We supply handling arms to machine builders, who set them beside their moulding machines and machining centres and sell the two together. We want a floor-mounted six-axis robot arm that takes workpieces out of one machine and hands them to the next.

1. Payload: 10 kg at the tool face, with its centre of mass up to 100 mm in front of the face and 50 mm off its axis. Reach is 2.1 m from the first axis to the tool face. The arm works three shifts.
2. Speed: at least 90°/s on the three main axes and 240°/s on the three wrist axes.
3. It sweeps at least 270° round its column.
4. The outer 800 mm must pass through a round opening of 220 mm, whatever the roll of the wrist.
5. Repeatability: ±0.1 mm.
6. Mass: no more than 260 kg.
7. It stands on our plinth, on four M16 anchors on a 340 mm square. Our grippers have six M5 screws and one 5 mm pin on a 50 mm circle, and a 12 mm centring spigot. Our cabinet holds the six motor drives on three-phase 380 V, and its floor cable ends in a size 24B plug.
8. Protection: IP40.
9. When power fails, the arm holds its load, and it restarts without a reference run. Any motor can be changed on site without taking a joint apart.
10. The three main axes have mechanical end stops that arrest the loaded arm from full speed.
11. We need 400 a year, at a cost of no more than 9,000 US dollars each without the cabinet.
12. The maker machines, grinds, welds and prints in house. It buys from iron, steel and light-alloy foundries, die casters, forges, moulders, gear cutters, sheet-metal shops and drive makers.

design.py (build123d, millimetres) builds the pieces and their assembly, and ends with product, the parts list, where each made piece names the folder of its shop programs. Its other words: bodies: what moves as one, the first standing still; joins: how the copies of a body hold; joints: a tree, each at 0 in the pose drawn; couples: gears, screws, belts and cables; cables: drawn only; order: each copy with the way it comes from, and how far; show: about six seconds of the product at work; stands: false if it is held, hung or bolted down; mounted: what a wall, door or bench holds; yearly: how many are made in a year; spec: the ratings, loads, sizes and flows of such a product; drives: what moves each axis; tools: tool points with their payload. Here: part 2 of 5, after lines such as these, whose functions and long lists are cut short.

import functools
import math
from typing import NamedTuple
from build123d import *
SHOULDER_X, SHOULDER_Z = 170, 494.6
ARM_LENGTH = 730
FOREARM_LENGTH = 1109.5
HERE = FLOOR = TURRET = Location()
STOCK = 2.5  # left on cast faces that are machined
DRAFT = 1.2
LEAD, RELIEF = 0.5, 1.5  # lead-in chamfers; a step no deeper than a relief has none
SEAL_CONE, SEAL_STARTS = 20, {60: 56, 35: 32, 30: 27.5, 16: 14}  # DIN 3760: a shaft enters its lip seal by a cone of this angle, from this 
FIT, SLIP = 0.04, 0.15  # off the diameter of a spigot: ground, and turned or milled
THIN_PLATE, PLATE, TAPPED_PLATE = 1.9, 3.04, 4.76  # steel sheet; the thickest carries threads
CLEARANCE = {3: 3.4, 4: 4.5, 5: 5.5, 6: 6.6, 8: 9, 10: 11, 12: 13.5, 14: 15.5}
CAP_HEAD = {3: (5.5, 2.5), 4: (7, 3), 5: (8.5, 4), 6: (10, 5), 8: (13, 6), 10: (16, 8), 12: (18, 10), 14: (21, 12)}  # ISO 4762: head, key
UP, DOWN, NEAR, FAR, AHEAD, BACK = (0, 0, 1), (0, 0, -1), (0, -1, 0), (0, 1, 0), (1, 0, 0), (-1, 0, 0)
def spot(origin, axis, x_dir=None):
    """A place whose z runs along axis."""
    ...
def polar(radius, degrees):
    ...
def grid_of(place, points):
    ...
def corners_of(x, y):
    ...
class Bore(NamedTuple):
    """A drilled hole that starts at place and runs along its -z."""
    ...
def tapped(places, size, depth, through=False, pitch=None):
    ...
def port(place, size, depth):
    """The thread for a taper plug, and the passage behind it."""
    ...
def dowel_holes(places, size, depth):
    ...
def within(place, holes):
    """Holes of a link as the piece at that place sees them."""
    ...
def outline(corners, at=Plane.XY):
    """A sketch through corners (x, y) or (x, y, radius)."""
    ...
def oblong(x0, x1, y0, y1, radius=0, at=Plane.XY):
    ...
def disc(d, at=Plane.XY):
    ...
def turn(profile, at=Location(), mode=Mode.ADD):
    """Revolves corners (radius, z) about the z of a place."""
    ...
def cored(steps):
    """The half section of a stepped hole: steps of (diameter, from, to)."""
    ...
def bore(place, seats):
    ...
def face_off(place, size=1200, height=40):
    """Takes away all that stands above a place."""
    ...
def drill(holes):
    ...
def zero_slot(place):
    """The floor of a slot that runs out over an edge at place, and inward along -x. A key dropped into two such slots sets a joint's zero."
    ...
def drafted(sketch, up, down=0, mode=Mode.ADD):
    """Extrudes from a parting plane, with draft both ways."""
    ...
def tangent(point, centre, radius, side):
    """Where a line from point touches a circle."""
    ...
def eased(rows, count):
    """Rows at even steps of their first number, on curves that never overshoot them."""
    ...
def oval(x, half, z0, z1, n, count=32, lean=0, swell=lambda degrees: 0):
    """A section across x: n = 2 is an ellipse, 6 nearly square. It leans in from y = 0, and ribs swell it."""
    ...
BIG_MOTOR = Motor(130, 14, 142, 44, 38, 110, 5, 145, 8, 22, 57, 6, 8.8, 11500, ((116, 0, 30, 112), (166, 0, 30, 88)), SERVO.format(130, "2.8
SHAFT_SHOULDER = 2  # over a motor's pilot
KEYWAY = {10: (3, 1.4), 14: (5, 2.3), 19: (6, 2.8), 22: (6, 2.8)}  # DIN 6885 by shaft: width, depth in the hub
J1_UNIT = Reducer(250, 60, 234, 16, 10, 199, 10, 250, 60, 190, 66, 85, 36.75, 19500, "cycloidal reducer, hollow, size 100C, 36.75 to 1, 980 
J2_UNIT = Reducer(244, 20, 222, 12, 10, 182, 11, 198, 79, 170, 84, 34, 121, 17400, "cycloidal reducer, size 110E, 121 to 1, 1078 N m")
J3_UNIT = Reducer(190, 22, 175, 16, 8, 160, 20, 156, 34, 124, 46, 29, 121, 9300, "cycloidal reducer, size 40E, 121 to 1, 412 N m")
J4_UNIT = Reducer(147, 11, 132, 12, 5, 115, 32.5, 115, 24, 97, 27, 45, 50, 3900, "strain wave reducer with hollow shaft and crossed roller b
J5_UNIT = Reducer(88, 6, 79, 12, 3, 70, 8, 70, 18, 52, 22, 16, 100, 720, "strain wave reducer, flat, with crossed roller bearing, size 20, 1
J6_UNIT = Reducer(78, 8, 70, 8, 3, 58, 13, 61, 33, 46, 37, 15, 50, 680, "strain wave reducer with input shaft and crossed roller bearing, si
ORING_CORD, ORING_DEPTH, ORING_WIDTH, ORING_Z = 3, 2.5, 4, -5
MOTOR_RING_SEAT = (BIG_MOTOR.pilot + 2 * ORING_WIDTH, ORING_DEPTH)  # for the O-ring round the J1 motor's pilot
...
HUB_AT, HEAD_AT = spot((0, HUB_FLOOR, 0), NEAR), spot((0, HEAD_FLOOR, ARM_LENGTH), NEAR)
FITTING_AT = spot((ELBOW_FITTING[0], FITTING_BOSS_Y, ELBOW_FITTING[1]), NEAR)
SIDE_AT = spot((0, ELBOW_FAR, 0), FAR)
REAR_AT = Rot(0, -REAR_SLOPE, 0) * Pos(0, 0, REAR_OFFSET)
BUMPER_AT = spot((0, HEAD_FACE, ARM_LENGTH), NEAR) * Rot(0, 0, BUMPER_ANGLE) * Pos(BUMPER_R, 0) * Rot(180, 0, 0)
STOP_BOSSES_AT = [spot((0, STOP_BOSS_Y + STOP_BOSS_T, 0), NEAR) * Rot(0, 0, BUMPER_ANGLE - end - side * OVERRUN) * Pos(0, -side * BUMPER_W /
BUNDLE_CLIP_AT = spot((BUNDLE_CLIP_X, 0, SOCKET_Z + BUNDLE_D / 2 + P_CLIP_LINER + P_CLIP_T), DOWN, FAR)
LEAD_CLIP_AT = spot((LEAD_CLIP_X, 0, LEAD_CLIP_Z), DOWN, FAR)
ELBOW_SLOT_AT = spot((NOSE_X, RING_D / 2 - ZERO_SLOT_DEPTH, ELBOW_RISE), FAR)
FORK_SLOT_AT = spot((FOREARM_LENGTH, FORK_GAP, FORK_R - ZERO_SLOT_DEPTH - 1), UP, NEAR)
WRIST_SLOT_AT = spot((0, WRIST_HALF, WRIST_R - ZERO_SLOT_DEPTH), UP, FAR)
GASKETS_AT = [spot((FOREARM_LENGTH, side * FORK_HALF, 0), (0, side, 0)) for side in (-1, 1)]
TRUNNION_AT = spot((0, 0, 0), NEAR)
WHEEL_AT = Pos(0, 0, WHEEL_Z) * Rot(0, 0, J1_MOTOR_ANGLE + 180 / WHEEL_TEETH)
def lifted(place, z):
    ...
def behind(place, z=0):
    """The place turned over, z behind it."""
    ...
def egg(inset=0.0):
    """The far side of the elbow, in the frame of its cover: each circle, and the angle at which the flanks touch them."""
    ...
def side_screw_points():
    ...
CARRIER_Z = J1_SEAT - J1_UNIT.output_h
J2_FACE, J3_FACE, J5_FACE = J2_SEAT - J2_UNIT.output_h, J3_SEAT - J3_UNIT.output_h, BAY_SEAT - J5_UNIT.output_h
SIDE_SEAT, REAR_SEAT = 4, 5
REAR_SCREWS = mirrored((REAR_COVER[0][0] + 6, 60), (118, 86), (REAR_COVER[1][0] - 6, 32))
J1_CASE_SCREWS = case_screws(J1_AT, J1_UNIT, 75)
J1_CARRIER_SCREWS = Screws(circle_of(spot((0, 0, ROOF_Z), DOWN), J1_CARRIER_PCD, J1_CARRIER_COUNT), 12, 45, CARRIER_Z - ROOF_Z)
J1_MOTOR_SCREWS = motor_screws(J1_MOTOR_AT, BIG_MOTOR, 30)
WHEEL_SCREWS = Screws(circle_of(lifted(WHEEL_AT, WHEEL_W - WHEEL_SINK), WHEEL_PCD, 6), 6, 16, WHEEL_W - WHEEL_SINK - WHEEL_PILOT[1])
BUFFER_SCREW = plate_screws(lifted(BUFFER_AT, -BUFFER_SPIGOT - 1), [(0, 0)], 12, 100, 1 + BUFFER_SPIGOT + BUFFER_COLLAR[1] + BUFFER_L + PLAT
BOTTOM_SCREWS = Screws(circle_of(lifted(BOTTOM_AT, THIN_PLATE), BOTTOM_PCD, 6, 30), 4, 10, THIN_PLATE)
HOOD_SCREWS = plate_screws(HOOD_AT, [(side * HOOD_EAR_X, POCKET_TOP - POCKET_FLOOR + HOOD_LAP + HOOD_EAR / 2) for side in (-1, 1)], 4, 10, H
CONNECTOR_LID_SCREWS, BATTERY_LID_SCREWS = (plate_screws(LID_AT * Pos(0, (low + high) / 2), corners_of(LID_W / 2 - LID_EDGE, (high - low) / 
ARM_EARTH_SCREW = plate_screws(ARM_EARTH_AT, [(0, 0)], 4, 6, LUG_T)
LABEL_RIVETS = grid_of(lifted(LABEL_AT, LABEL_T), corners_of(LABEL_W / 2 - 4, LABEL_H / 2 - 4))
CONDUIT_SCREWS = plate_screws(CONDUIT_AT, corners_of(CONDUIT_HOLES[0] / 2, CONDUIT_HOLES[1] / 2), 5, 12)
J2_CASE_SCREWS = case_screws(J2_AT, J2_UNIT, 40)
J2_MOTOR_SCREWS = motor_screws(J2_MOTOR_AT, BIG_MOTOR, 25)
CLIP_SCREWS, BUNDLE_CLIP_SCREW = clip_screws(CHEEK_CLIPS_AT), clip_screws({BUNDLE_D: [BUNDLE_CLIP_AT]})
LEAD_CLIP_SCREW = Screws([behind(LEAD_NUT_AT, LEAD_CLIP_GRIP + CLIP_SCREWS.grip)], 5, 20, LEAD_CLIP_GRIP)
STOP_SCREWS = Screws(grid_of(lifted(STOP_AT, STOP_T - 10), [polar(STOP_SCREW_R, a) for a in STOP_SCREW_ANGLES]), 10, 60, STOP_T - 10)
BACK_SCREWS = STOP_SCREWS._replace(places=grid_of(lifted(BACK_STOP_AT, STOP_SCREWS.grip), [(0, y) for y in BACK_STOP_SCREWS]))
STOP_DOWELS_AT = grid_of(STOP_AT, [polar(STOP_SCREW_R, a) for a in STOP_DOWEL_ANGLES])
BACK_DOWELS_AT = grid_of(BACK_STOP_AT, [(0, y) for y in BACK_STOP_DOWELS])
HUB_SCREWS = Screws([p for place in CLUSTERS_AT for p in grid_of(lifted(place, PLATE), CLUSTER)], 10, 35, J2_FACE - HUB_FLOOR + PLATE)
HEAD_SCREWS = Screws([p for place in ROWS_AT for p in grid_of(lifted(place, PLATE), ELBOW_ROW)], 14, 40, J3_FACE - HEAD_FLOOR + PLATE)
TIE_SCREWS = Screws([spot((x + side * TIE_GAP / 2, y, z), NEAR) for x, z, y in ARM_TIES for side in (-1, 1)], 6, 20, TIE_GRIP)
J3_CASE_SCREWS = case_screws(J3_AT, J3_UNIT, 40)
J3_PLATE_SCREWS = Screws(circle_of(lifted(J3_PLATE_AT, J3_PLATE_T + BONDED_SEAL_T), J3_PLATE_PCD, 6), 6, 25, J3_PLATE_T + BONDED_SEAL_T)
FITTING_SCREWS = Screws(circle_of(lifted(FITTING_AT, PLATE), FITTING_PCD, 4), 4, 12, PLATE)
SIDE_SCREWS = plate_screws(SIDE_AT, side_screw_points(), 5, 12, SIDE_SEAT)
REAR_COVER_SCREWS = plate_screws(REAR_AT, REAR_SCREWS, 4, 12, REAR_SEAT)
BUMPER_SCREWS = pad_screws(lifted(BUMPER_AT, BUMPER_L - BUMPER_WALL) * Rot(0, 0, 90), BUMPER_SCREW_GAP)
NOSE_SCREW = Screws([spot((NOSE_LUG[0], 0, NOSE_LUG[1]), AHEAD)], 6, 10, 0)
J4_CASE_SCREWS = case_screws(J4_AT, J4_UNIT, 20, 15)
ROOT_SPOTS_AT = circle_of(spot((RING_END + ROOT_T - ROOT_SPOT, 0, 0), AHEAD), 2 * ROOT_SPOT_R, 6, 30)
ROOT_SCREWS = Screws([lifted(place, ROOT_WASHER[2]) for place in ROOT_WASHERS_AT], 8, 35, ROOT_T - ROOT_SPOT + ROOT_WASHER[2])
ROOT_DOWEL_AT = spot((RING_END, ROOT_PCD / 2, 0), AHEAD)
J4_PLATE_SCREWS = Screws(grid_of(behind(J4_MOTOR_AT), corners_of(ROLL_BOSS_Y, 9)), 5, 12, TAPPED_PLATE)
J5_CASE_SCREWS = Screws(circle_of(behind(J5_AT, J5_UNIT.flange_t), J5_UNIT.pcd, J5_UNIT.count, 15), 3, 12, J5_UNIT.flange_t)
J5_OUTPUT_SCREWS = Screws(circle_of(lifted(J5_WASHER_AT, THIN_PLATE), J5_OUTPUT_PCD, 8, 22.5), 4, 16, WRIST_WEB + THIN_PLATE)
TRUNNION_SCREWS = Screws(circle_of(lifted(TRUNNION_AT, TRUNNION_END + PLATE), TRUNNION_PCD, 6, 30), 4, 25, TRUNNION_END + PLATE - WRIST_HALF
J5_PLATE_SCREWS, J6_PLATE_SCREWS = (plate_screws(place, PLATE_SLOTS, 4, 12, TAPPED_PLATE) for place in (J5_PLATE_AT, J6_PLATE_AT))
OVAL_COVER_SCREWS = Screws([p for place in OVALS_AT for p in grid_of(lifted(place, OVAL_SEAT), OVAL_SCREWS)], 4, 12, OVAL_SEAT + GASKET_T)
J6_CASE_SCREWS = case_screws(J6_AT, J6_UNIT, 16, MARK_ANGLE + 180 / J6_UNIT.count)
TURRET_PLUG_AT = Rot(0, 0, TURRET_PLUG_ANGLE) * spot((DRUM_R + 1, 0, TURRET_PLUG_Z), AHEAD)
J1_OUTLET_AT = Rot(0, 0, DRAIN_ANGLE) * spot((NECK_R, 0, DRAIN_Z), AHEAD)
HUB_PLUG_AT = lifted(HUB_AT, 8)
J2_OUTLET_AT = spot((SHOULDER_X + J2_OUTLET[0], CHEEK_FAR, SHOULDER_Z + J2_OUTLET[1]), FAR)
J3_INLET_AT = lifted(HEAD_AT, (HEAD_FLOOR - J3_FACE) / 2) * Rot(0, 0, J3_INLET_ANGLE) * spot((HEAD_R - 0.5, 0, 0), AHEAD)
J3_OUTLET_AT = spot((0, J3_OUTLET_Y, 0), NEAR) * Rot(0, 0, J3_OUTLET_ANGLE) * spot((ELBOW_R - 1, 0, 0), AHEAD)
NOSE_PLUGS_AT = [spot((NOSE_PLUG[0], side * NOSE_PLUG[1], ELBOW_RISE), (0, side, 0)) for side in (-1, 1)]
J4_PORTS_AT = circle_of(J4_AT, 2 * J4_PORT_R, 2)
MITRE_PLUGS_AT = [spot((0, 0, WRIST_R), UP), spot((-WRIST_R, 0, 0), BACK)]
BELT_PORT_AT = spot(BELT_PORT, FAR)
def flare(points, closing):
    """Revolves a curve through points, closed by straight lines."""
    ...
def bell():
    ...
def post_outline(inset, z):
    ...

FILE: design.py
@functools.cache
def base_skin():
    parting, tip = Plane.XY.offset(SOLE_Z), FOOT_PITCH / 2 + FOOT_R
    with BuildPart() as base:
        narrow = BOX_HALF - (BOX_TOP - SOLE_Z) * math.tan(math.radians(DRAFT))
        extrude(outline([(-BOX_HALF, SOLE_Z), (BOX_HALF, SOLE_Z), (narrow, BOX_TOP, 9), (-narrow, BOX_TOP, 9)], Plane.YZ.offset(-60)), BOX_X + 50)  # connector box
        face_off(spot((BOX_X - STOCK, 0, BOX_TOP), BACK) * Rot(DRAFT, 0, 0))
        drafted(post_outline(-1, BOX_TOP - 1), POST_TOP - BOX_TOP + 1)
        drafted(post_outline(POST_CAP_INSET, POST_TOP), POST_CAP - POST_TOP)
        drafted(oblong(-SOLE_HALF, SOLE_HALF, -SOLE_HALF, SOLE_HALF, FOOT_R, parting), SOLE_T)
        for x, y in corners_of(1, 1):
            foot = outline([(x * tip, y * (tip - FOOT_SIDE - 6), 5), (x * tip, y * tip, FOOT_R), (x * (tip - FOOT_SIDE - 6), y * tip, 5)], parting)
            drafted(foot, FOOT_H - SOLE_Z, SOLE_Z + STOCK)
        add(bell())
    return base.part


@functools.cache
def base_room():
    """All that the core leaves open."""
    inner, back = BOX_HALF - BOX_WALL - 2, BOX_X + BOX_BACK
    with BuildPart() as room:
        extrude(oblong(-inner, inner, SOLE_Z + SOLE_T + 2, BOX_TOP - BOX_WALL, 6, Plane.YZ.offset(back)), -back - 70)
        extrude(post_outline(12, BOX_TOP - 20), POST_TOP - BOX_TOP + 10)
        add(bell(), mode=Mode.SUBTRACT)
        extrude(oblong(-HATCH_HALF, HATCH_HALF, HATCH_Z - HATCH_H / 2, HATCH_Z + HATCH_H / 2, 8, Plane.YZ.offset(back)), -BOX_BACK - 12)
        extrude(oblong(-60, 60, 50, 136, 20, Plane.YZ.offset(-200)), 120)  # way for the cables
        add(flare(BELL_INSIDE, [(BELL_INSIDE[-1][0], ROOF_Z - STOCK), (0, ROOF_Z - STOCK), (0, -4), (BELL_INSIDE[0][0] + 1, -4)]))
        extrude(oblong(*BUNDLE_BOSS, 5, Plane.XY.offset(BUNDLE_CLIP_AT.position.Z)), ROOF_Z - SOCKET_Z, mode=Mode.SUBTRACT)
        turn(cored([(TUBE_D - 2 * STOCK, ROOF_Z - 10, NECK_TOP + 10)]))
    return room.part


BASE_TOP, BASE_ROOF = Pos(0, 0, NECK_TOP), spot((0, 0, ROOF_Z - STOCK), DOWN)
BASE_SEATS = [(J1_UNIT.output, NECK_TOP - CARRIER_Z), (TUBE_D, NECK_TOP - ROOF_Z + STOCK + 1)]


def base_holes():
    top = Pos(0, 0, FOOT_H)
    return [*[Bore(p, ANCHOR_D, FOOT_H) for p in grid_of(top, corners_of(FOOT_PITCH / 2, FOOT_PITCH / 2))],  # M16 anchors
            *[Bore(p, FOOT_DOWEL_D, FOOT_H, reamed=True) for p in grid_of(top, corners_of(*FOOT_DOWEL))],
            *J1_CARRIER_SCREWS.clear(), *CONNECTOR_LID_SCREWS.tapped(), *BATTERY_LID_SCREWS.tapped(),
            *[Bore(lifted(p, -LABEL_T), LABEL_RIVET, 6, through=False) for p in LABEL_RIVETS], *BOTTOM_SCREWS.tapped(), *BUNDLE_CLIP_SCREW.tapped(),
            *port(J1_OUTLET_AT, SMALL_PLUG, NECK_R - DRAIN_R + PORT_D / 2 + 1), Bore(Pos(*polar(DRAIN_R, DRAIN_ANGLE), CARRIER_Z), PORT_D, CARRIER_Z - DRAIN_Z, through=False),
            *dowel_holes([Pos(J1_ZERO_X, 0, POST_CAP)], ZERO_PIN_D, ZERO_PIN_DEPTH)]


def make_base():
    with BuildPart() as base:
        add(base_skin())
        add(base_room(), mode=Mode.SUBTRACT)
        face_off(spot((0, 0, 0), DOWN))
        face_off(LID_AT)
        extrude(disc(2 * NECK_R + 2, BASE_TOP), STOCK + 1, mode=Mode.SUBTRACT)
        bore(BASE_TOP, BASE_SEATS)
        extrude(disc(ROOF_SEAT_D, BASE_ROOF), -STOCK, mode=Mode.SUBTRACT)
        drill(base_holes())
    return base.part


# ================================================================ turret
def cheek_outline():
    centre, nose = (SHOULDER_X, SHOULDER_Z), (CHEEK_NOSE - 4, J1_SEAT - STOCK - 4)
    front, back = tangent(nose, centre, CHEEK_R, 1), tangent(CHEEK_BACK[0], centre, CHEEK_R, -1)
    with BuildSketch(Plane.XZ) as cheek:
        with BuildLine():
            ThreePointArc(front, (SHOULDER_X, SHOULDER_Z + CHEEK_R), back)
            Polyline(back, *CHEEK_BACK, (0, nose[1]), nose, front)
        make_face()
    return cheek.sketch


def motor_pad_outline(z):
    x, y = J1_MOTOR_XY
    half = MOTOR_PAD_HALF
    return outline([(x - half - 3, y - half + 1, 18), (x + half + 3, y - half + 1, 18), (x + half, y + half, 18), (x - half, y + half, 18)], Plane.XY.offset(z))


@functools.cache
def turret_skin():
    low = J1_SEAT - STOCK - 3
    foot, tip, high, thick = ZERO_LUG
    with BuildPart() as turret:
        drafted(cheek_outline(), -CHEEK_NEAR, CHEEK_FAR - 1)
        fillet(turret.faces().sort_by(Axis.Y)[0].edges().filter_by(lambda e: e.center().Z > 320), 2)
        extrude(disc(J2_PAD_D, behind(J2_MOTOR_AT, -2)), 2 + STOCK, taper=10)
        extrude(outline(NOSE_POCKET, Plane.XZ.offset(-CHEEK_NEAR)), -NOSE_POCKET_DEPTH, taper=3, mode=Mode.SUBTRACT)
        turn([(0, low), (SKIRT_R, low), (SKIRT_R, SKIRT_TOP - 2, 3), (DRUM_R, SKIRT_TOP + 3, 6), (DRUM_R, DECK_Z - 6, 7), (0, DECK_Z)])
        with BuildPart():
            extrude(motor_pad_outline(low), J1_MOTOR_Z + 2 * STOCK - low)
            face_off(Pos(*J1_MOTOR_XY, J1_MOTOR_Z + STOCK + 0.8) * Rot(-DRAFT, 0, 0))
            pocket = oblong(-40, 40, -32, 32, 12, spot((J1_MOTOR_XY[0], J1_MOTOR_XY[1] + MOTOR_PAD_HALF, J1_SEAT + 46), FAR))
            extrude(pocket, -34, taper=3, mode=Mode.SUBTRACT)
        for x in (-LUG_X, LUG_X):  # lugs for the transport forks
            for side in (-1, 1):
                lug = oblong(-LUG_SIDE / 2 - 2, LUG_SIDE / 2 + 2, -LUG_SIDE / 2 - 2, LUG_SIDE / 2 + 2, 5, spot((x, side * 90, LUG_Z), (0, side, 0)))
                drafted(lug, LUG_Y - 90)
        lug = outline([(-foot - 4, CHEEK_R - 8), (foot + 4, CHEEK_R - 8), (tip, high, 6), (-tip, high, 6)], lifted(STOP_AT, -thick - 0.5))
        drafted(lug, thick)
        extrude(disc(24, lifted(TURRET_PLUG_AT, -4)), 4, taper=35)
        half, tall, face = BUFFER_BOSS
        drafted(oblong(BUFFER_X - half - 10, BUFFER_X + half, low - 2, J1_SEAT + tall, 8, Plane.XZ), 0, face)
        half, face, top = SEAL_BOSS
        drafted(oblong(-half, half, DECK_Z - 10, top, 3, Plane.XZ), face)
        drafted(oblong(J1_ZERO_X - J1_ZERO_LUG, 10 - SKIRT_R, low - 1, SKIRT_TOP, 3, Plane.XZ), J1_ZERO_LUG, J1_ZERO_LUG)
        extrude(oblong(-POCKET_HALF - 2 * HOOD_LAP, POCKET_HALF + 2 * HOOD_LAP, DECK_Z - 10, POCKET_FLOOR, at=Plane.XZ), -J1_MOTOR_XY[1] + MOTOR_PAD_HALF - 2)  # the hood's sill
        for side in (-1, 1):
            face_off(spot((0, 0, low + 0.1), DOWN) * Rot(1.1 * side, 0, 0))
    return turret.part


J1_BEARING_FLOOR = J1_BEARING_Z + J1_BEARING[2] + FLOAT - J1_SEAT

J1_RELIEF_FLOOR = J1_BEARING_FLOOR + RELIEF
J1_SEAL_FLOOR = J1_RELIEF_FLOOR + J1_SEAL[2]
TURRET_J1_SEATS = [(J1_UNIT.spigot, 11), (186, J1_BEARING_Z - J1_SEAT), (J1_BEARING[1], J1_BEARING_FLOOR), (J1_BEARING[1] - 6, J1_RELIEF_FLOOR),  # the relief clears the inner ring
                   (J1_SEAL[1], J1_SEAL_FLOOR), (TUBE_D + 4, 90)]
TURRET_BUFFER_SEATS = [(BUFFER_PIN, BUFFER_SPIGOT + 1)]
TURRET_J2_SEATS = [(J2_UNIT.flange_d + 1, J2_SEAT - CHEEK_NEAR), (J2_UNIT.spigot, 34), (J2_SEAL[0] + 9, 52)]
TURRET_J1_MOTOR_SEATS = [MOTOR_RING_SEAT, (BIG_MOTOR.pilot, BIG_MOTOR.pilot_h + 1), *PINION_WELL]
TURRET_J2_MOTOR_SEATS = [(BIG_MOTOR.pilot, BIG_MOTOR.pilot_h + 1), (J2_SEAL[1], BIG_MOTOR.pilot_h + J2_SEAL[2] + 4)]


def core_for(place, seats, above=12):
    """The cored hole from which seats are bored."""
    tops = [above, *[STOCK - depth for _, depth in seats[:-1]]]
    ends = [*tops[1:], -seats[-1][1]]
    turn(cored([(d - 2 * STOCK, top, end) for (d, _), top, end in zip(seats, tops, ends)]), place)


@functools.cache
def turret_room():
    """All that the cores leave open."""
    w, h = CONDUIT_WINDOW
    with BuildPart() as room:
        core_for(J1_AT, TURRET_J1_SEATS)
        extrude(oblong(-POCKET_HALF, POCKET_HALF, POCKET_FLOOR, POCKET_TOP, 6, Plane.XZ.offset(-WEB_Y)), WEB_Y - CHEEK_FAR - 8)
        extrude(oblong(-w / 2, w / 2, -h / 2, h / 2, 12, lifted(CONDUIT_AT, 8)), -30)
        core_for(STOP_AT, [*TURRET_J2_SEATS[:-1], (TURRET_J2_SEATS[-1][0], 75)])
    return room.part


def turret_holes():
    lugs = [spot((x, side * LUG_Y, LUG_Z), (0, side, 0)) for x in (-LUG_X, LUG_X) for side in (-1, 1)]
    return [*J1_CASE_SCREWS.tapped(), *J1_MOTOR_SCREWS.tapped(), *BUFFER_SCREW.tapped(), *J2_CASE_SCREWS.tapped(), *J2_MOTOR_SCREWS.tapped(),
            *STOP_SCREWS.tapped(), *BACK_SCREWS.tapped(), *dowel_holes(STOP_DOWELS_AT + BACK_DOWELS_AT, STOP_DOWEL, STOP_DOWEL_L / 2),
            *CONDUIT_SCREWS.tapped(), *CLIP_SCREWS.tapped(), *HOOD_SCREWS.tapped(), *tapped(lugs, 8, 16),
            *[Bore(Pos(*point, SKIRT_TOP + 2), TOOLING_D, SKIRT_TOP + 2 - J1_SEAT) for point in TOOLING],
            Bore(STOP_AT * Pos(0, ZERO_PIN_R, -0.5), ZERO_PIN_D, ZERO_LUG[3], reamed=True),
            Bore(Pos(J1_ZERO_X, 0, SKIRT_TOP), ZERO_PIN_D, SKIRT_TOP - J1_SEAT, reamed=True),
            *port(TURRET_PLUG_AT, PLUG_D, 36), *port(J2_OUTLET_AT, PLUG_D, CHEEK_FAR - CHEEK_NEAR - TURRET_J2_SEATS[1][1] + 1)]


def make_turret():
    with BuildPart() as turret:
        add(turret_skin())
        add(turret_room(), mode=Mode.SUBTRACT)
        face_off(J1_AT)
        extrude(motor_pad_outline(J1_MOTOR_Z), 2 * STOCK, mode=Mode.SUBTRACT)
        extrude(disc(J2_PAD_D, behind(J2_MOTOR_AT)), STOCK + 1, mode=Mode.SUBTRACT)
        bore(J1_AT, TURRET_J1_SEATS)
        bore(BUFFER_AT, TURRET_BUFFER_SEATS)
        bore(STOP_AT, TURRET_J2_SEATS)
        bore(behind(J1_MOTOR_AT), TURRET_J1_MOTOR_SEATS)
        bore(behind(J2_MOTOR_AT), TURRET_J2_MOTOR_SEATS)
        drill(turret_holes())
    return turret.part


def make_cable_hood():
    """It lies on the cheek and stands on the sill; each lead leaves by a hole in its side."""
    half, high = POCKET_HALF + HOOD_LAP, POCKET_TOP - POCKET_FLOOR + HOOD_LAP
    exits = [Bore(spot((math.copysign(half, x), CHEEK_FAR - 1 + clip_height(d), z), (x, 0, 0)), d + 0.4, HOOD_WALL) for d, rows in CLIPPED.items() for x, z, _ in rows]
    with BuildPart() as hood:
        extrude(outline([(-half, 0.3), (half, 0.3), (half, high, 6), (-half, high, 6)]), HOOD_DEPTH)
        offset(amount=-HOOD_WALL, openings=[hood.faces().sort_by(Axis.Z)[0], hood.faces().sort_by(Axis.Y)[0]], kind=Kind.INTERSECTION)
        for x in (-HOOD_EAR_X, HOOD_EAR_X):
            extrude(outline([(x - HOOD_EAR / 2, high), (x + HOOD_EAR / 2, high), (x + HOOD_EAR / 2, high + HOOD_EAR, 5), (x - HOOD_EAR / 2, high + HOOD_EAR, 5)]), HOOD_WALL)
        drill(within(HOOD_AT, HOOD_SCREWS.clear() + exits))
    return hood.part


# ================================================================ upper arm
def arm_section(z, back, front, outer, inner, wall=0):
    """A rounded box that is widest at the parting."""
    lean = math.tan(math.radians(DRAFT + 0.3))
    back, front, outer, inner = back + wall, front - wall, outer + wall, inner - wall
    big, small = (max(r - wall, 6) for r in ARM_CORNERS)
    if wall:
        return outline([(back, outer, big), (front, outer, big), (front, inner, small), (back, inner, small)], Plane.XY.offset(z)).face()
    big = min(big, 0.8 * (ARM_PARTING - outer))
    a, b = lean * (ARM_PARTING - outer), lean * (inner - ARM_PARTING)
    corners = [(back + a, outer, big), (front - a, outer, big), (front, ARM_PARTING), (front - b, inner, small), (back + b, inner, small), (back, ARM_PARTING)]
    return outline(corners, Plane.XY.offset(z)).face()


def arm_face_y(z):
    return min(eased(ARM_ROWS, 345), key=lambda row: abs(row[0] - z))[3]


def arm_flute(wall=0):
    """The flute along the outer face, and so much wall round it."""
    return Solid.make_loft([oval(z, w + 2 + wall, -wall, 4 * depth + 4 + wall, 2, 12).moved(Plane((x, arm_face_y(z) - 3 * depth - 4, 0), UP, FAR).location) for z, x, w, depth in eased(ARM_FLUTE, 13)])


def arm_hub(z, radius, face, rim):
    """A drum with draft from the parting, whose rim follows the arm's bow."""
    lean = math.tan(math.radians(DRAFT))
    with BuildPart() as hub:
        turn([(0, -face), (radius - lean * (face - ARM_PARTING), -face), (radius, -ARM_PARTING), (radius - 60 * lean, 60 - ARM_PARTING), (0, 60 - ARM_PARTING)], spot((0, 0, z), NEAR))
        with BuildSketch(Plane.YZ):
            with BuildLine():
                ThreePointArc(*[(y, z + along) for along, y in rim])
                Polyline((rim[-1][1], z + rim[-1][0]), (-240, z + rim[-1][0]), (-240, z + rim[0][0]), (rim[0][1], z + rim[0][0]))
            make_face()
        extrude(amount=radius + 5, both=True, mode=Mode.SUBTRACT)
    return hub.part


@functools.cache
def arm_skin():
    half, low, high, tip = DOG
    flange = spot((0, HEAD_FACE + STOCK, ARM_LENGTH), NEAR)
    with BuildPart() as arm:
        loft([arm_section(*row) for row in eased(ARM_ROWS, 15)])
        add(arm_flute(), mode=Mode.SUBTRACT)
        add(arm_hub(0, HUB_R, HUB_FACE + STOCK, HUB_RIM))
        add(arm_hub(ARM_LENGTH, HEAD_R, HEAD_FACE - 2, HEAD_RIM))
        turn([(0, 0), (HEAD_FLANGE_R, 0), (HEAD_FLANGE_R, HEAD_FLANGE_T + STOCK, 2), (0, HEAD_FLANGE_T + STOCK)], flange)
        extrude(outline([(88, -17), (ARM_LUG_X + ARM_LUG_R, -9, 8), (ARM_LUG_X + ARM_LUG_R, 9, 8), (88, 17)], flange), HEAD_FLANGE_T + STOCK - 0.5)
        for angle in HEAD_RIBS:
            rib = outline([(HEAD_R - 4, 10), (HEAD_FLANGE_R - 2, 10), (HEAD_FLANGE_R - 2, 14), (HEAD_R - 4, 40)], flange * Rot(0, 0, angle) * Rot(90, 0, 0))
            extrude(rib, 3, both=True)
        drafted(oblong(-DOG_FOOT[0], DOG_FOOT[0], -high - 2, 8 - HUB_R, 6, spot((0, -128, 0), FAR)), DOG_FOOT[1] + 128)
        drafted(oblong(-half - 0.6, half + 0.6, -high, -low, 4, spot((0, DOG_FOOT[1], 0), FAR)), tip - DOG_FOOT[1])  # the dog, which meets a pad past each end of J2's range
        inner, outer, wide, root = BUMPER_FOOT
        drafted(oblong(inner - BUMPER_R, outer - BUMPER_R, -wide, wide, 5, lifted(BUMPER_AT, root - HEAD_FACE)), HEAD_FACE - root - 1)
        drafted(oblong(-BUMPER_H / 2, BUMPER_H / 2, BUMPER_WALL - BUMPER_W / 2, BUMPER_W / 2 - BUMPER_WALL, 2, lifted(BUMPER_AT, -1)), BUMPER_L - BUMPER_WALL + 1)
        for x, z, y in ARM_PADS:
            with BuildSketch(spot((x, y + 24, z), NEAR)):
                SlotOverall(PAD_L + 4, PAD_W + 4)
            extrude(amount=24, taper=5)
        for place in TIE_SCREWS.places:
            extrude(disc(15, lifted(place, -9)), 9, taper=5)
    return arm.part


@functools.cache
def arm_room():
    """The two recesses, and the way for the harness between them."""
    inside = [(z, back, front, min(outer, -184), inner) for z, back, front, outer, inner in eased(ARM_ROWS, 15)]
    inside = [(z, back + 14 * (z < 100 or z > 640), front - 8 * (z < 100 or z > 640), outer, min(inner, HUB_FLOOR + 4 if z < 300 else HEAD_FLOOR + 7)) for z, back, front, outer, inner in inside]
    with BuildPart() as room:
        loft([arm_section(*row, ARM_WALL) for row in inside])
        add(arm_flute(FLUTE_WALL), mode=Mode.SUBTRACT)
        for place in TIE_SCREWS.places:  # pads for the harness bars
            extrude(disc(TIE_PAD_D, lifted(place, -TIE_GRIP)), TIE_GRIP, mode=Mode.SUBTRACT)
        for place, r, boss in ((HUB_AT, HUB_R - HUB_WALL, 8), (HEAD_AT, HEAD_R - HEAD_WALL, 0)):
            floor = [(0, boss), (11, boss), (13, STOCK)] if boss else [(0, STOCK)]
            turn([*floor, (r - 1, STOCK, 5), (r + 1, 125), (0, 125)], place)
    return room.part


ARM_HUB_FACE, ARM_HEAD_FACE = spot((0, HUB_FACE, 0), FAR), spot((0, HEAD_FACE, ARM_LENGTH), FAR)
ARM_HUB_SEATS, ARM_HEAD_SEATS = [(J2_UNIT.output, HUB_FACE - J2_FACE)], [(J3_UNIT.output, HEAD_FACE - J3_FACE)]
HUB_SPOT, HEAD_SPOT = (36, 170), 124  # spot faces under the washer plates
HEAD_FACED = [(ARM_HEAD_FACE, 2 * HEAD_FLANGE_R + 6), (ARM_HEAD_FACE * Pos(ARM_LUG_X, 0), 54)]  # the flange and its zero lug, and no more


def arm_holes():
    pads = [spot((x + side * PAD_HOLES / 2, y, z), NEAR) for x, z, y in ARM_PADS for side in (-1, 1)]
    return [*HUB_SCREWS.clear(PLATE), *HEAD_SCREWS.clear(PLATE), *tapped(pads, 6, 10), *TIE_SCREWS.clear(), *ARM_EARTH_SCREW.tapped(), *BUMPER_SCREWS.tapped(),
            *tapped([HUB_PLUG_AT], PLUG_D, J2_FACE - HUB_FLOOR + 8, True, PLUGS[PLUG_D][0]), *port(J3_INLET_AT, SMALL_PLUG, HEAD_R - J3_INLET_R + PORT_D / 2 + 1),
            Bore(lifted(ARM_HEAD_FACE, J3_FACE - HEAD_FACE) * Pos(*polar(J3_INLET_R, -J3_INLET_ANGLE)), PORT_D, (J3_FACE - HEAD_FLOOR) / 2, through=False),
            Bore(ARM_HEAD_FACE * Pos(ARM_LUG_X, 0, 0), ZERO_PIN_D, HEAD_FLANGE_T, reamed=True), Bore(spot((0, DOG[3], ZERO_PIN_R), FAR), ZERO_PIN_D, ZERO_PIN_DEPTH, through=False, reamed=True)]


def make_upper_arm():
    with BuildPart() as arm:
        add(arm_skin())
        add(arm_room(), mode=Mode.SUBTRACT)
        extrude(disc(2 * HUB_R + 2, ARM_HUB_FACE), STOCK + 1, mode=Mode.SUBTRACT)
        for place, d in HEAD_FACED:
            extrude(disc(d, place), STOCK + 1, mode=Mode.SUBTRACT)
        bore(ARM_HUB_FACE, ARM_HUB_SEATS)
        bore(ARM_HEAD_FACE, ARM_HEAD_SEATS)
        turn([(HUB_SPOT[0] / 2, 0), (HUB_SPOT[1] / 2, 0), (HUB_SPOT[1] / 2, STOCK + 1), (HUB_SPOT[0] / 2, STOCK + 1)], HUB_AT, Mode.SUBTRACT)
        extrude(disc(HEAD_SPOT, HEAD_AT), STOCK + 1, mode=Mode.SUBTRACT)
        drill(arm_holes())
    return arm.part


# ================================================================ elbow
def egg_outline(inset, at):
    (c1, r1), (c2, r2), heading, spread = egg(inset)
    on = lambda c, r, angle: tuple(u + v for u, v in zip(c, polar(r, heading + angle)))
    with BuildSketch(Plane(at)) as sketch:
        with BuildLine():
            ThreePointArc(on(c1, r1, spread), on(c1, r1, 180), on(c1, r1, -spread))
            Line(on(c1, r1, -spread), on(c2, r2, -spread))
            ThreePointArc(on(c2, r2, -spread), on(c2, r2, 0), on(c2, r2, spread))
            Line(on(c2, r2, spread), on(c1, r1, spread))
        make_face()
    return sketch.sketch


def rear_outline(inset, at):
    (v0, w0, r0), (v1, w1, r1) = REAR_COVER
    return outline([(v0 + inset, inset - w0, max(r0 - inset, 6)), (v1 - inset, inset - w1, r1 - inset), (v1 - inset, w1 - inset, r1 - inset), (v0 + inset, w0 - inset, max(r0 - inset, 6))], at)


@functools.cache
def elbow_skin():
    lean, near = math.tan(math.radians(DRAFT)), spot((0, 0, 0), NEAR)
    with BuildPart() as elbow:
        add(Solid.make_loft([oval(*row, lean=lean) for row in eased(ELBOW_ROWS, 15)]))
        face_off(lifted(REAR_AT, STOCK), 500, 250)
        face_off(lifted(J4_AT, STOCK))
        turn([(0, 0), (ELBOW_R, 0), (ELBOW_R + ELBOW_NEAR * lean, STOCK - ELBOW_NEAR), (0, STOCK - ELBOW_NEAR)], near)
        drafted(egg_outline(-2.6, spot((0, 0, 0), FAR)), ELBOW_FAR + STOCK)
        extrude(disc(FITTING_BOSS_D + 5, lifted(FITTING_AT, -48)), 48 + STOCK, taper=3)
        loft([outline(corners, lifted(near, -y)).face() for y, corners in ELBOW_CHEEK], ruled=True)
        for place, d in (*[(place, PLUG_D) for place in NOSE_PLUGS_AT], (BELT_PORT_AT, BELT_PLUG)):
            extrude(disc(d + 16, lifted(place, -PLUG_BOSS_H)), PLUG_BOSS_H, taper=8)
        for corners, place in zip(STOP_BOSSES, STOP_BOSSES_AT):
            drafted(outline(corners, place), STOP_BOSS_T)
        for x, half, top in TOP_BARS:  # pads for a user's valves
            extrude(outline([(x - TOP_BAR_W / 2 - 1, 0), (x - TOP_BAR_W / 2, -half, 9), (x + TOP_BAR_W / 2, -half, 9), (x + TOP_BAR_W / 2 + 1, 0),
                             (x + TOP_BAR_W / 2, half, 9), (x - TOP_BAR_W / 2, half, 9)], Plane.XY.offset(top + STOCK)), -45)
        x, z, r = NOSE_LUG
        extrude(outline([(-r - 4, z - 25), (r + 4, z - 25), (r - 2, z + r, r - 0.5), (2 - r, z + r, r - 0.5)], Plane.YZ.offset(x)), -38)
    return elbow.part


ELBOW_J3_FACE = spot((0, ELBOW_NEAR, 0), NEAR)
ELBOW_J3_SEATS = [(J3_UNIT.flange_d + 1, J3_SEAT - ELBOW_NEAR), (J3_UNIT.spigot, J3_PLATE_Y - ELBOW_NEAR), (J3_LEDGE_D, J3_LEDGE_Y - ELBOW_NEAR + 2)]
REAR_FACED = REAR_COVER[0][0] - 2  # from here up the slope: the upper stop boss stands below
ELBOW_J4_SEATS = [(J4_UNIT.spigot, J4_UNIT.spigot_l + 2)]
ROLL_BOSS = (ROLL_BOSS_Y - 9, ROLL_PLATE_HALF + 2, 19)  # the faced pads for the J4 motor plate: from and to in y, half height


@functools.cache
def elbow_room():
    """All that the core leaves open."""
    wall = ELBOW_WALL
    rows = [(x, half - wall - 1, z0 + wall + 3, z1 - wall - 1, n) for x, half, z0, z1, n in eased(ELBOW_ROWS, 15)]
    with BuildPart() as room:
        add(Solid.make_loft([oval(*row) for row in rows[1:]]))
        face_off(lifted(REAR_AT, -REAR_WALL), 500, 250)
        face_off(lifted(J4_AT, -NOSE_WALL), 400, 60)
        extrude(egg_outline(wall - 1, spot((0, J3_LEDGE_Y - 5, 0), FAR)), ELBOW_FAR - J3_LEDGE_Y - 20)
        extrude(egg_outline(13, lifted(SIDE_AT, -30)), 42)
        extrude(rear_outline(REAR_RIM, lifted(REAR_AT, 12)), -REAR_WALL - 16)
        extrude(disc(2 * ELBOW_R - 6, spot((0, J3_LEDGE_Y, 0), NEAR)), 100, mode=Mode.SUBTRACT)  # the ring that holds J3
        extrude(disc(FITTING_BOSS_D - 2, lifted(FITTING_AT, -24)), 30, mode=Mode.SUBTRACT)
        for place in NOSE_PLUGS_AT:  # carry the grease ports to the J4 reducer
            extrude(disc(2 * PLUG_D, place), -33, mode=Mode.SUBTRACT)
        for side in (-1, 1):
            boss = oblong(*sorted((side * ROLL_BOSS[0], side * 110)), -ROLL_BOSS[2], ROLL_BOSS[2], 4, lifted(J4_MOTOR_AT, TAPPED_PLATE - STOCK))
            extrude(boss, 60, mode=Mode.SUBTRACT)
        core_for(ELBOW_J3_FACE, ELBOW_J3_SEATS)
        core_for(J4_AT, ELBOW_J4_SEATS)
        turn(cored([(56, 12, -34)]), FITTING_AT)
    return room.part


def roll_boss_outlines():
    return [oblong(*sorted((side * (ROLL_BOSS[0] - 10), side * ROLL_BOSS[1])), -ROLL_PLATE_HIGH - 2, ROLL_PLATE_HIGH + 2, 10, lifted(J4_MOTOR_AT, TAPPED_PLATE)) for side in (-1, 1)]


def elbow_holes():
    bars = [Pos(x, side * (half - 10), top) for x, half, top in TOP_BARS for side in (-1, 1)]
    return [*J3_CASE_SCREWS.tapped(), *J3_PLATE_SCREWS.tapped(J3_LEDGE_Y - J3_PLATE_Y), *FITTING_SCREWS.tapped(), *SIDE_SCREWS.tapped(), *REAR_COVER_SCREWS.tapped(),
            *J4_CASE_SCREWS.tapped(), *J4_PLATE_SCREWS.tapped(), *NOSE_SCREW.tapped(), *tapped(bars, 6, 9),
            *port(J3_OUTLET_AT, PLUG_D, ELBOW_R - J3_UNIT.spigot / 2), *tapped([BELT_PORT_AT], BELT_PLUG, 24, True, PLUGS[BELT_PLUG][0]),
            *[hole for place in NOSE_PLUGS_AT for hole in port(place, PLUG_D, NOSE_PLUG[1] - J4_PORT_R)],
            *[Bore(place, d, depth, through=False) for place in J4_PORTS_AT for d, depth in (PORT_RING_SEAT, (J4_PORT_D, NOSE_X - NOSE_PLUG[0]))],
            Bore(ELBOW_J3_FACE * Pos(ARM_LUG_X, 0), ZERO_PIN_D, ZERO_PIN_DEPTH, through=False, reamed=True)]


def make_elbow_housing():
    with BuildPart() as elbow:
        add(elbow_skin())
        add(elbow_room(), mode=Mode.SUBTRACT)
        extrude(disc(2 * ELBOW_R, ELBOW_J3_FACE), STOCK + 1, mode=Mode.SUBTRACT)
        extrude(disc(FITTING_BOSS_D + 4, FITTING_AT), STOCK + 1, mode=Mode.SUBTRACT)
        face_off(SIDE_AT)
        face_off(J4_AT)
        extrude(oblong(REAR_FACED, 300, -150, 150, at=REAR_AT), 10, mode=Mode.SUBTRACT)
        extrude(zero_slot(ELBOW_SLOT_AT), 6, mode=Mode.SUBTRACT)
        for x, half, top in TOP_BARS:
            extrude(oblong(x - 14, x + 14, -half - 2, half + 2, at=Plane.XY.offset(top)), STOCK + 1, mode=Mode.SUBTRACT)
        for sketch in roll_boss_outlines():
            extrude(sketch, -12, mode=Mode.SUBTRACT)
        bore(ELBOW_J3_FACE, ELBOW_J3_SEATS)
        bore(J4_AT, ELBOW_J4_SEATS)
        drill(elbow_holes())
    return elbow.part


SIDE_NOTCH_D, REAR_NOTCH_D, OVAL_NOTCH_D = 14, 14, 9


@functools.cache
def side_cover_casting():
    with BuildPart() as cover:
        extrude(egg_outline(0, Pos(0, 0, -STOCK)), SIDE_COVER_H + STOCK, taper=2.5)
        fillet(cover.faces().sort_by(Axis.Z)[-1].edges(), 12)
        with BuildPart(mode=Mode.SUBTRACT) as hollow:
            extrude(egg_outline(COVER_WALL + 0.5, Pos(0, 0, -STOCK)), SIDE_COVER_H + STOCK - COVER_WALL, taper=2.5)
            fillet(hollow.faces().sort_by(Axis.Z)[-1].edges(), 8)
            for x, y in side_screw_points():
                extrude(disc(SIDE_NOTCH_D + 11, Pos(x, y, SIDE_COVER_H)), -SIDE_COVER_H - STOCK, taper=2, mode=Mode.SUBTRACT)
        for x, y in side_screw_points():
            extrude(disc(SIDE_NOTCH_D, Pos(x, y, SIDE_SEAT)), SIDE_COVER_H, taper=-1.5, mode=Mode.SUBTRACT)
    return cover.part


def side_cover_holes():
    return within(SIDE_AT, SIDE_SCREWS.clear())


def notch(points, d, seat):
    for point in points:
        extrude(disc(d, Pos(*point, seat)), 60, mode=Mode.SUBTRACT)


def make_elbow_side_cover():
    with BuildPart() as cover:
        add(side_cover_casting())
        face_off(behind(HERE))
        drill(side_cover_holes())
    return cover.part


@functools.cache
def rear_cover_casting():
    with BuildPart() as cover:
        extrude(rear_outline(0, Pos(0, 0, -STOCK)), REAR_COVER_H + STOCK, taper=7)
        fillet(cover.faces().sort_by(Axis.Z)[-1].edges(), 7)
        with BuildPart(mode=Mode.SUBTRACT) as hollow:
            extrude(rear_outline(REAR_RIM + 1, Pos(0, 0, -STOCK)), REAR_COVER_H + STOCK - COVER_WALL - 1, taper=3)
            fillet(hollow.faces().sort_by(Axis.Z)[-1].edges(), 3)
    return cover.part


def rear_cover_holes():
    return within(REAR_AT, REAR_COVER_SCREWS.clear())


def make_elbow_rear_cover():
    with BuildPart() as cover:
        add(rear_cover_casting())
        face_off(behind(HERE))
        notch(REAR_SCREWS, REAR_NOTCH_D, REAR_SEAT)
        drill(rear_cover_holes())
    return cover.part


# ================================================================ forearm
def oval_outline(inset, at, tail=0):
    """The wrist cover's outline, from J5; tail draws its rear end in further."""
    r, (start, _), (end, _) = OVAL_R - inset, OVAL[0], OVAL[-1]
    shrink = (end + inset + tail - start) / (end - start)
    rear = [(start + (x - start) * shrink, y * r / OVAL_R) for x, y in OVAL]
    with BuildSketch(Plane(at)) as sketch:
        with BuildLine():
            Line((start, -r), (0, -r))
            ThreePointArc((0, -r), (r, 0), (0, r))
            Line((0, r), (start, r))
            Spline(*rear, *[(x, -y) for x, y in rear[-2::-1]], tangents=((-1, 0), (1, 0)))
        make_face()
    return sketch.sketch

def rib_share(x, degrees):
    """1 on the crest of each of the six ribs, 0 in the flutes between them. Toward the root the flutes run out, and each rib parts round a screw."""
    blend = lambda t: 0 if t < 0 else 1 if t > 1 else t * t * (3 - 2 * t)
    off, grown, (floor, rim) = abs((degrees + 30) % 60 - 30), blend((x - FOREARM_ROWS[0][0]) / RIB_FORK_L), RIB_FORK
    flute, fork = blend(1 - off / (FLUTE_HALF * (1 + grown) / 2)), blend((rim - (30 - off) * (1 + grown)) / (rim - floor))
    return 1 - math.sqrt(grown) * flute - (1 - grown) * fork


@functools.cache
def forearm_skin():
    root, r = spot((RING_END, 0, 0), AHEAD), RING_D / 2
    sections = [oval(x, half, -high, high, n, 96, swell=lambda degrees: rib * rib_share(x, degrees)) for x, half, high, n, rib in eased(FOREARM_ROWS, 36)]
    touch, start = polar(FORK_R, 80), FOREARM_LENGTH - 30
    with BuildPart() as forearm:
        add(Solid.make_loft(sections))
        with BuildSketch(Plane.XZ):  # the fork's round end
            with BuildLine():
                ThreePointArc((FOREARM_LENGTH + touch[0], touch[1]), (FOREARM_LENGTH + FORK_R, 0), (FOREARM_LENGTH + touch[0], -touch[1]))
                Polyline((FOREARM_LENGTH + touch[0], -touch[1]), (start, -FORK_R - 6), (start + 120, -FORK_R - 6), (start + 120, FORK_R + 6), (start, FORK_R + 6), (FOREARM_LENGTH + touch[0], touch[1]))
            make_face()
        extrude(amount=120, both=True, mode=Mode.SUBTRACT)
        for place in GASKETS_AT:
            face_off(lifted(place, STOCK), 600, 60)
        turn([(0, -STOCK - RING_SPIGOT[1]), (r, -STOCK - RING_SPIGOT[1]), (r, ROOT_T, 1.5), (0, ROOT_T)], root)
        x, length, width, top = FOREARM_PAD
        extrude(oblong(x - length / 2, x + length / 2, -width / 2, width / 2, 6, Plane.XY.offset(top)), -20, taper=-8)
        extrude(disc(13, LEAD_CLIP_SCREW.places[0]), -7, taper=-8)
    return forearm.part


FOREARM_ROOT = spot((RING_END, 0, 0), BACK)
NEAR_BOSS_Y = J5_BEARING_Y - J5_BEARING[2] - 1
FORK_NEAR_FACE, FORK_FAR_FACE = spot((FOREARM_LENGTH, NEAR_BOSS_Y, 0), NEAR), behind(J5_AT)
FORK_NEAR_SEATS = [(J5_BEARING[1], J5_BEARING_Y - NEAR_BOSS_Y + FLOAT), (J5_BEARING[1] - 5, -NEAR_BOSS_Y - FORK_RING[1] + 1)]  # the reducer locates the wrist
FORK_FAR_SEATS = [(J5_UNIT.body, BAY_SEAT - FORK_RING[1] + 1)]


@functools.cache
def forearm_room():
    """All that the cores leave open: the tube, the motor room, the two belt bays and the fork."""
    rows = [(x, min(half - FOREARM_WALL, FORK_GAP - 1), high - FOREARM_WALL, min(n, 4.5)) for x, half, high, n, _ in FOREARM_ROWS[1:-1]]
    rows = [(RING_END - 20, 40, 40, 2), (RING_END + 25, 42, 42, 2), *rows[:-1], (FORK_X - 6, *rows[-1][1:])]
    x0, x1, half = MOTOR_WINDOW
    with BuildPart() as room:
        add(Solid.make_loft([oval(x, a, -b, b, n, 24) for x, a, b, n in eased(rows, 24)]))
        extrude(oblong(-2, P_CLIPS[LEAD_CLIP_D][0] + 8, -8, 8, 4, LEAD_CLIP_AT), -LEAD_CLIP_GRIP, mode=Mode.SUBTRACT)
        extrude(oblong(x0 + STOCK, x1 - STOCK, STOCK - half, half - STOCK, 6, Plane.XZ), BAY_FLOOR + 2, both=True)
        for place in GASKETS_AT:
            with BuildPart() as bay:
                extrude(oval_outline(BAY_INSET, lifted(place, BAY_FLOOR - FORK_HALF)), FORK_HALF - BAY_FLOOR + 10)
                for x, y in OVAL_SCREWS:
                    out = Vector(x - min(max(x, -170), 0), y).normalized()
                    with BuildSketch(Plane(place)):
                        SlotCenterPoint((x + 3 * out.X, y + 3 * out.Y), (x, y), 2 * BAY_BOSS_R)
                    extrude(amount=25, both=True, mode=Mode.SUBTRACT)
                if place is GASKETS_AT[0]:
                    extrude(disc(J5_BEARING[1] + 12, lifted(FORK_NEAR_FACE, STOCK)), -10, mode=Mode.SUBTRACT)
        with BuildPart() as fork:
            extrude(oblong(FORK_X, FOREARM_LENGTH + 90, -FORK_GAP, FORK_GAP, 8), FORK_R + 8, both=True)
            for side in (-1, 1):
                extrude(disc(2 * FORK_RING[0], spot((FOREARM_LENGTH, side * FORK_RING[1], 0), (0, side, 0))), 5, mode=Mode.SUBTRACT)
        turn(cored([(J5_UNIT.body - 2 * STOCK, -FORK_HALF, FORK_HALF)]), spot((FOREARM_LENGTH, 0, 0), FAR))
    return room.part


def motor_bay(side):
    """Floors: of the way in for a motor, of the ledge for its plate, and of the window that it passes."""
    seat = spot((0, side * BAY_SEAT, 0), (0, side, 0))
    return [oblong(x0, x1, -half, half, 5, lifted(seat, z)) for (x0, x1, half), z in ((MOTOR_WINDOW, BAY_FLOOR - BAY_SEAT), (LEDGE, 0), (MOTOR_WINDOW, -14))]


def finger_notch(side):
    """Its floor, in the bay on that side."""
    return oblong(*FINGER_NOTCHES[side], *sorted((-side * (MOTOR_WINDOW[2] - 10), -side * LEDGE[2])), 5, spot((0, side * (BAY_SEAT - 14), 0), (0, side, 0)))


def forearm_holes():
    x, _, width, top = FOREARM_PAD
    floor = BAY_SEAT - FORK_GAP + 1
    return [*ROOT_SCREWS.clear(ROOT_WASHER[2]), *dowel_holes([behind(ROOT_DOWEL_AT)], ROOT_DOWEL, ROOT_DOWEL_L / 2 + 1), *LEAD_CLIP_SCREW.clear(),
            *OVAL_COVER_SCREWS.tapped(), *J5_CASE_SCREWS.tapped(BAY_SEAT - FORK_RING[1]), *J5_PLATE_SCREWS.tapped(floor + 8), *J6_PLATE_SCREWS.tapped(floor + 8),
            *tapped([Pos(x, side * (width / 2 - 7), top) for side in (-1, 1)], 5, 8)]


def make_forearm():
    with BuildPart() as forearm:
        add(forearm_skin())
        add(forearm_room(), mode=Mode.SUBTRACT)
        for place in GASKETS_AT:
            face_off(place, 600, 10)
        turn([(0, RING_SPIGOT[1]), ((RING_SPIGOT[0] - SLIP) / 2 - LEAD, RING_SPIGOT[1]), ((RING_SPIGOT[0] - SLIP) / 2, RING_SPIGOT[1] - LEAD), ((RING_SPIGOT[0] - SLIP) / 2, 0),
              (RING_D, 0), (RING_D, 20), (0, 20)], FOREARM_ROOT, Mode.SUBTRACT)
        for side in (-1, 1):
            for sketch in (*motor_bay(side), finger_notch(side)):
                extrude(sketch, 24, mode=Mode.SUBTRACT)
        for place in ROOT_SPOTS_AT:
            extrude(disc(ROOT_SPOT_D, place), ROOT_SPOT_W, mode=Mode.SUBTRACT)
        extrude(zero_slot(FORK_SLOT_AT), 6, mode=Mode.SUBTRACT)
        extrude(disc(J5_UNIT.flange_d + 2, FORK_FAR_FACE), 8, mode=Mode.SUBTRACT)
        extrude(disc(J5_BEARING[1] + 12.5, FORK_NEAR_FACE), STOCK + 1, mode=Mode.SUBTRACT)
        bore(FORK_FAR_FACE, FORK_FAR_SEATS)
        bore(FORK_NEAR_FACE, FORK_NEAR_SEATS)
        drill(forearm_holes())
    return forearm.part


@functools.cache
def wrist_cover_casting():
    with BuildPart() as cover:
        loft([oval_outline(inset, Pos(0, 0, z), tail).face() for inset, z, tail in ((0, -STOCK, 0), (0.4, OVAL_EDGE, 0), (OVAL_CROWN, OVAL_H, 4))], ruled=True)
        loft([oval_outline(inset, Pos(0, 0, z), tail).face() for inset, z, tail in ((13, -STOCK, -1), (21, OVAL_H - COVER_WALL, 1))], ruled=True, mode=Mode.SUBTRACT)
    return cover.part


def wrist_cover_holes():
    return [Bore(Pos(x, y, OVAL_SEAT), CLEARANCE[OVAL_COVER_SCREWS.size], OVAL_SEAT) for x, y in OVAL_SCREWS]


def make_wrist_cover():
    with BuildPart() as cover:
        add(wrist_cover_casting())
        face_off(behind(HERE))
        notch(OVAL_SCREWS, OVAL_NOTCH_D, OVAL_SEAT)
        drill(wrist_cover_holes())
    return cover.part


# ================================================================ wrist body
WRIST_NEAR, WRIST_FAR = spot((0, -WRIST_HALF, 0), NEAR), spot((0, WRIST_HALF, 0), FAR)
WRIST_NEAR_SEATS = [(WRIST_CAVITY, WRIST_HALF + J5_FACE - WRIST_WEB)]
WRIST_FAR_SEATS = [(J5_UNIT.body + 2, WRIST_HALF - BAY_SEAT + J5_UNIT.body_h + 1), (J5_UNIT.output, WRIST_HALF - J5_FACE)]
WRIST_NOSE_SEATS = [(J6_UNIT.spigot, J6_UNIT.spigot_l + 1), (36, WRIST_NOSE_X - 10)]


@functools.cache
def wrist_skin():
    with BuildPart() as wrist:
        turn(cored([(2 * WRIST_R, -WRIST_HALF - STOCK, WRIST_HALF + STOCK)]), TRUNNION_AT)
        turn(cored([(J6_UNIT.flange_d - 1, -WRIST_NOSE_X, STOCK)]), J6_AT)
    return wrist.part


@functools.cache
def wrist_room():
    """All that the core leaves open."""
    with BuildPart() as room:
        turn(cored([(WRIST_CAVITY - 2 * STOCK, 12, STOCK - WRIST_NEAR_SEATS[0][1])]), WRIST_NEAR)
        core_for(J6_AT, WRIST_NOSE_SEATS)
    return room.part


def wrist_holes():
    return [*J5_OUTPUT_SCREWS.clear(THIN_PLATE), *TRUNNION_SCREWS.tapped(), *J6_CASE_SCREWS.tapped(),
            *[hole for place in MITRE_PLUGS_AT for hole in port(place, SMALL_PLUG, WRIST_R - WRIST_CAVITY / 2 + 1)]]


def make_wrist_body():
    with BuildPart() as wrist:
        add(wrist_skin())
        add(wrist_room(), mode=Mode.SUBTRACT)
        for place, seats in ((WRIST_NEAR, WRIST_NEAR_SEATS), (WRIST_FAR, WRIST_FAR_SEATS), (J6_AT, WRIST_NOSE_SEATS)):
            face_off(place)
            bore(place, seats)
        extrude(zero_slot(WRIST_SLOT_AT), 6, mode=Mode.SUBTRACT)
        drill(wrist_holes())
    return wrist.part


# ================================================================ gears, shafts and rings
def tooth_half(radius, pitch_r, module, play):
    """Half the angle that an involute tooth takes at a radius."""
    involute = lambda angle: math.tan(angle) - angle
    pressure = math.radians(20)
    return (math.pi * module / 2 - play) / (2 * pitch_r) + involute(pressure) - involute(math.acos(min(pitch_r * math.cos(pressure) / radius, 1)))


def gear_outline(teeth, at=Plane.XY):
    r = GEAR_MODULE * teeth / 2
    root, tip = r - 1.25 * GEAR_MODULE, r + GEAR_MODULE
    foot = max(root, r * math.cos(math.radians(20)))
    point = lambda k, side, radius: polar(radius, 360 * k / teeth + side * math.degrees(tooth_half(radius, r, GEAR_MODULE, BACKLASH)))
    edges = []
    for k in range(teeth):
        for side in (-1, 1):
            edges.append(Edge.make_three_point_arc(*(point(k, side, radius) for radius in (foot, r, tip))))
            if foot > root:
                edges.append(Edge.make_line(point(k, side, root), point(k, side, foot)))
        edges += [Edge.make_line(point(k, -1, tip), point(k, 1, tip)), Edge.make_line(point(k, 1, root), point(k + 1, -1, root))]
    return at * Face(Wire(edges))


def sleeve(outside, inside, cone=None):
    """The half section of a turned piece from steps (diameter, from, to) that rise in z, with a lead-in on each outer corner. cone: diameter and z of the end that enters a lip seal."""
    corners = [(d / 2, z) for d, *ends in outside for z in ends] + [(d / 2, z) for d, *ends in inside[::-1] for z in ends[::-1]]
    points = []
    for a, b, c in zip([corners[-1], *corners], corners, [*corners[1:], corners[0]]):
        sharp = (b[0] - a[0]) * (c[1] - b[1]) > (b[1] - a[1]) * (c[0] - b[0]) and b[0] > 0 and min(math.dist(a, b), math.dist(b, c)) > 2.5 * LEAD
        drop = b[0] - SEAL_STARTS[cone[0]] / 2 if cone and b[1] == cone[1] and abs(2 * b[0] - cone[0]) < 1 else 0
        cut = lambda end: LEAD if not drop else drop if end[1] == b[1] else drop / math.tan(math.radians(SEAL_CONE))
        points += [tuple(u + (v - u) * cut(end) / math.dist(b, end) for u, v in zip(b, end)) for end in (a, c)] if sharp else [b]
    return points


def ring_groove(d, z0, z1):
    turn([(d / 2, z0), (d / 2 + 2 * ORING_DEPTH, z0), (d / 2 + 2 * ORING_DEPTH, z1), (d / 2, z1)], mode=Mode.SUBTRACT)


def keyway(shaft, z0, z1):
    width, depth = KEYWAY[shaft]
    extrude(oblong(0, shaft / 2 + depth, -width / 2, width / 2, at=Plane.XY.offset(z0)), z1 - z0, mode=Mode.SUBTRACT)


def key_outline(shaft, z0, z1):
    """A DIN 6885 A key on the +x side, from the floor of its seat."""
    width, depth = KEYWAY[shaft]
    with BuildSketch(Plane((shaft / 2 + depth - 0.2 - width, 0, (z0 + z1) / 2), UP, AHEAD)) as key:
        SlotOverall(z1 - z0, width)
    return key.sketch


def counterbores(screws, depth):
    return [Bore(lifted(p, depth), CAP_HEAD[screws.size][0] + 1, depth, through=False) for p in screws.places]


WHEEL_SHOULDER, WHEEL_TOP = J1_BEARING_Z - WHEEL_Z, J1_BEARING_Z + J1_BEARING[2] - WHEEL_Z - 0.5
WHEEL_OUTSIDE = [(GEAR_MODULE * (WHEEL_TEETH + 2), 0, WHEEL_W), (J1_BEARING[0] + 5, WHEEL_W, WHEEL_SHOULDER), (J1_BEARING[0] + 0.02, WHEEL_SHOULDER, WHEEL_TOP)]
WHEEL_INSIDE = [(WHEEL_PILOT[0], 0, WHEEL_PILOT[1]), (WHEEL_BORE, WHEEL_PILOT[1], WHEEL_TOP)]


def centre_gear_holes():
    return within(WHEEL_AT, WHEEL_SCREWS.clear() + counterbores(WHEEL_SCREWS, WHEEL_SINK))


def cut_teeth(teeth, z0, z1):
    with BuildSketch(Plane.XY.offset(z0)) as gaps:
        Circle(GEAR_MODULE * (teeth + 4) / 2)
        add(gear_outline(teeth), mode=Mode.SUBTRACT)
    extrude(gaps.sketch, z1 - z0, mode=Mode.SUBTRACT)


def make_centre_gear():
    with BuildPart() as gear:
        turn(sleeve(WHEEL_OUTSIDE, WHEEL_INSIDE))
        cut_teeth(WHEEL_TEETH, 0, WHEEL_W)
        drill(centre_gear_holes())
    return gear.part


PINION_FROM, PINION_TO = BIG_MOTOR.pilot_h + SHAFT_SHOULDER, J1_MOTOR_Z - PINION_Z  # from the motor's face
PINION_OUTSIDE = [(PINION_HUB, PINION_FROM, PINION_TO - PINION_W), (GEAR_MODULE * (PINION_TEETH + 2), PINION_TO - PINION_W, PINION_TO)]
PINION_INSIDE = [(BIG_MOTOR.shaft, PINION_FROM, PINION_TO)]


def make_pinion():
    with BuildPart() as pinion:
        turn(sleeve(PINION_OUTSIDE, PINION_INSIDE))
        cut_teeth(PINION_TEETH, PINION_TO - PINION_W, PINION_TO)
        keyway(BIG_MOTOR.shaft, PINION_FROM, PINION_TO)
    return pinion.part


TUBE_OUTSIDE = [(TUBE_D + PRESS, ROOF_Z + 1, CARRIER_Z), (TUBE_COLLAR[0], CARRIER_Z, CARRIER_Z + TUBE_COLLAR[1]), (TUBE_D, CARRIER_Z + TUBE_COLLAR[1], TUBE_TOP)]
TUBE_INSIDE, TUBE_CONE = [(TUBE_BORE, ROOF_Z + 1, TUBE_TOP)], (TUBE_D, TUBE_TOP)


def make_base_tube():
    with BuildPart() as tube:
        turn(sleeve(TUBE_OUTSIDE, TUBE_INSIDE, TUBE_CONE))
    return tube.part


LINER_OUTSIDE = [(TUBE_BORE + LINER_PRESS, -LINER_L, 0), (LINER_FLANGE[0], 0, LINER_FLANGE[1])]
LINER_INSIDE = [(LINER_BORE, -LINER_L, LINER_FLANGE[1])]


def make_tube_liner():
    with BuildPart() as liner:
        turn(sleeve(LINER_OUTSIDE, LINER_INSIDE))
    return liner.part


BUFFER_PIN_OUTSIDE = [(BUFFER_PIN - FIT, -BUFFER_SPIGOT, 0), (BUFFER_COLLAR[0], 0, BUFFER_COLLAR[1]), (BUFFER_PIN, BUFFER_COLLAR[1], BUFFER_COLLAR[1] + BUFFER_L)]
BUFFER_PIN_INSIDE = [(CLEARANCE[BUFFER_SCREW.size], -BUFFER_SPIGOT, BUFFER_COLLAR[1] + BUFFER_L)]
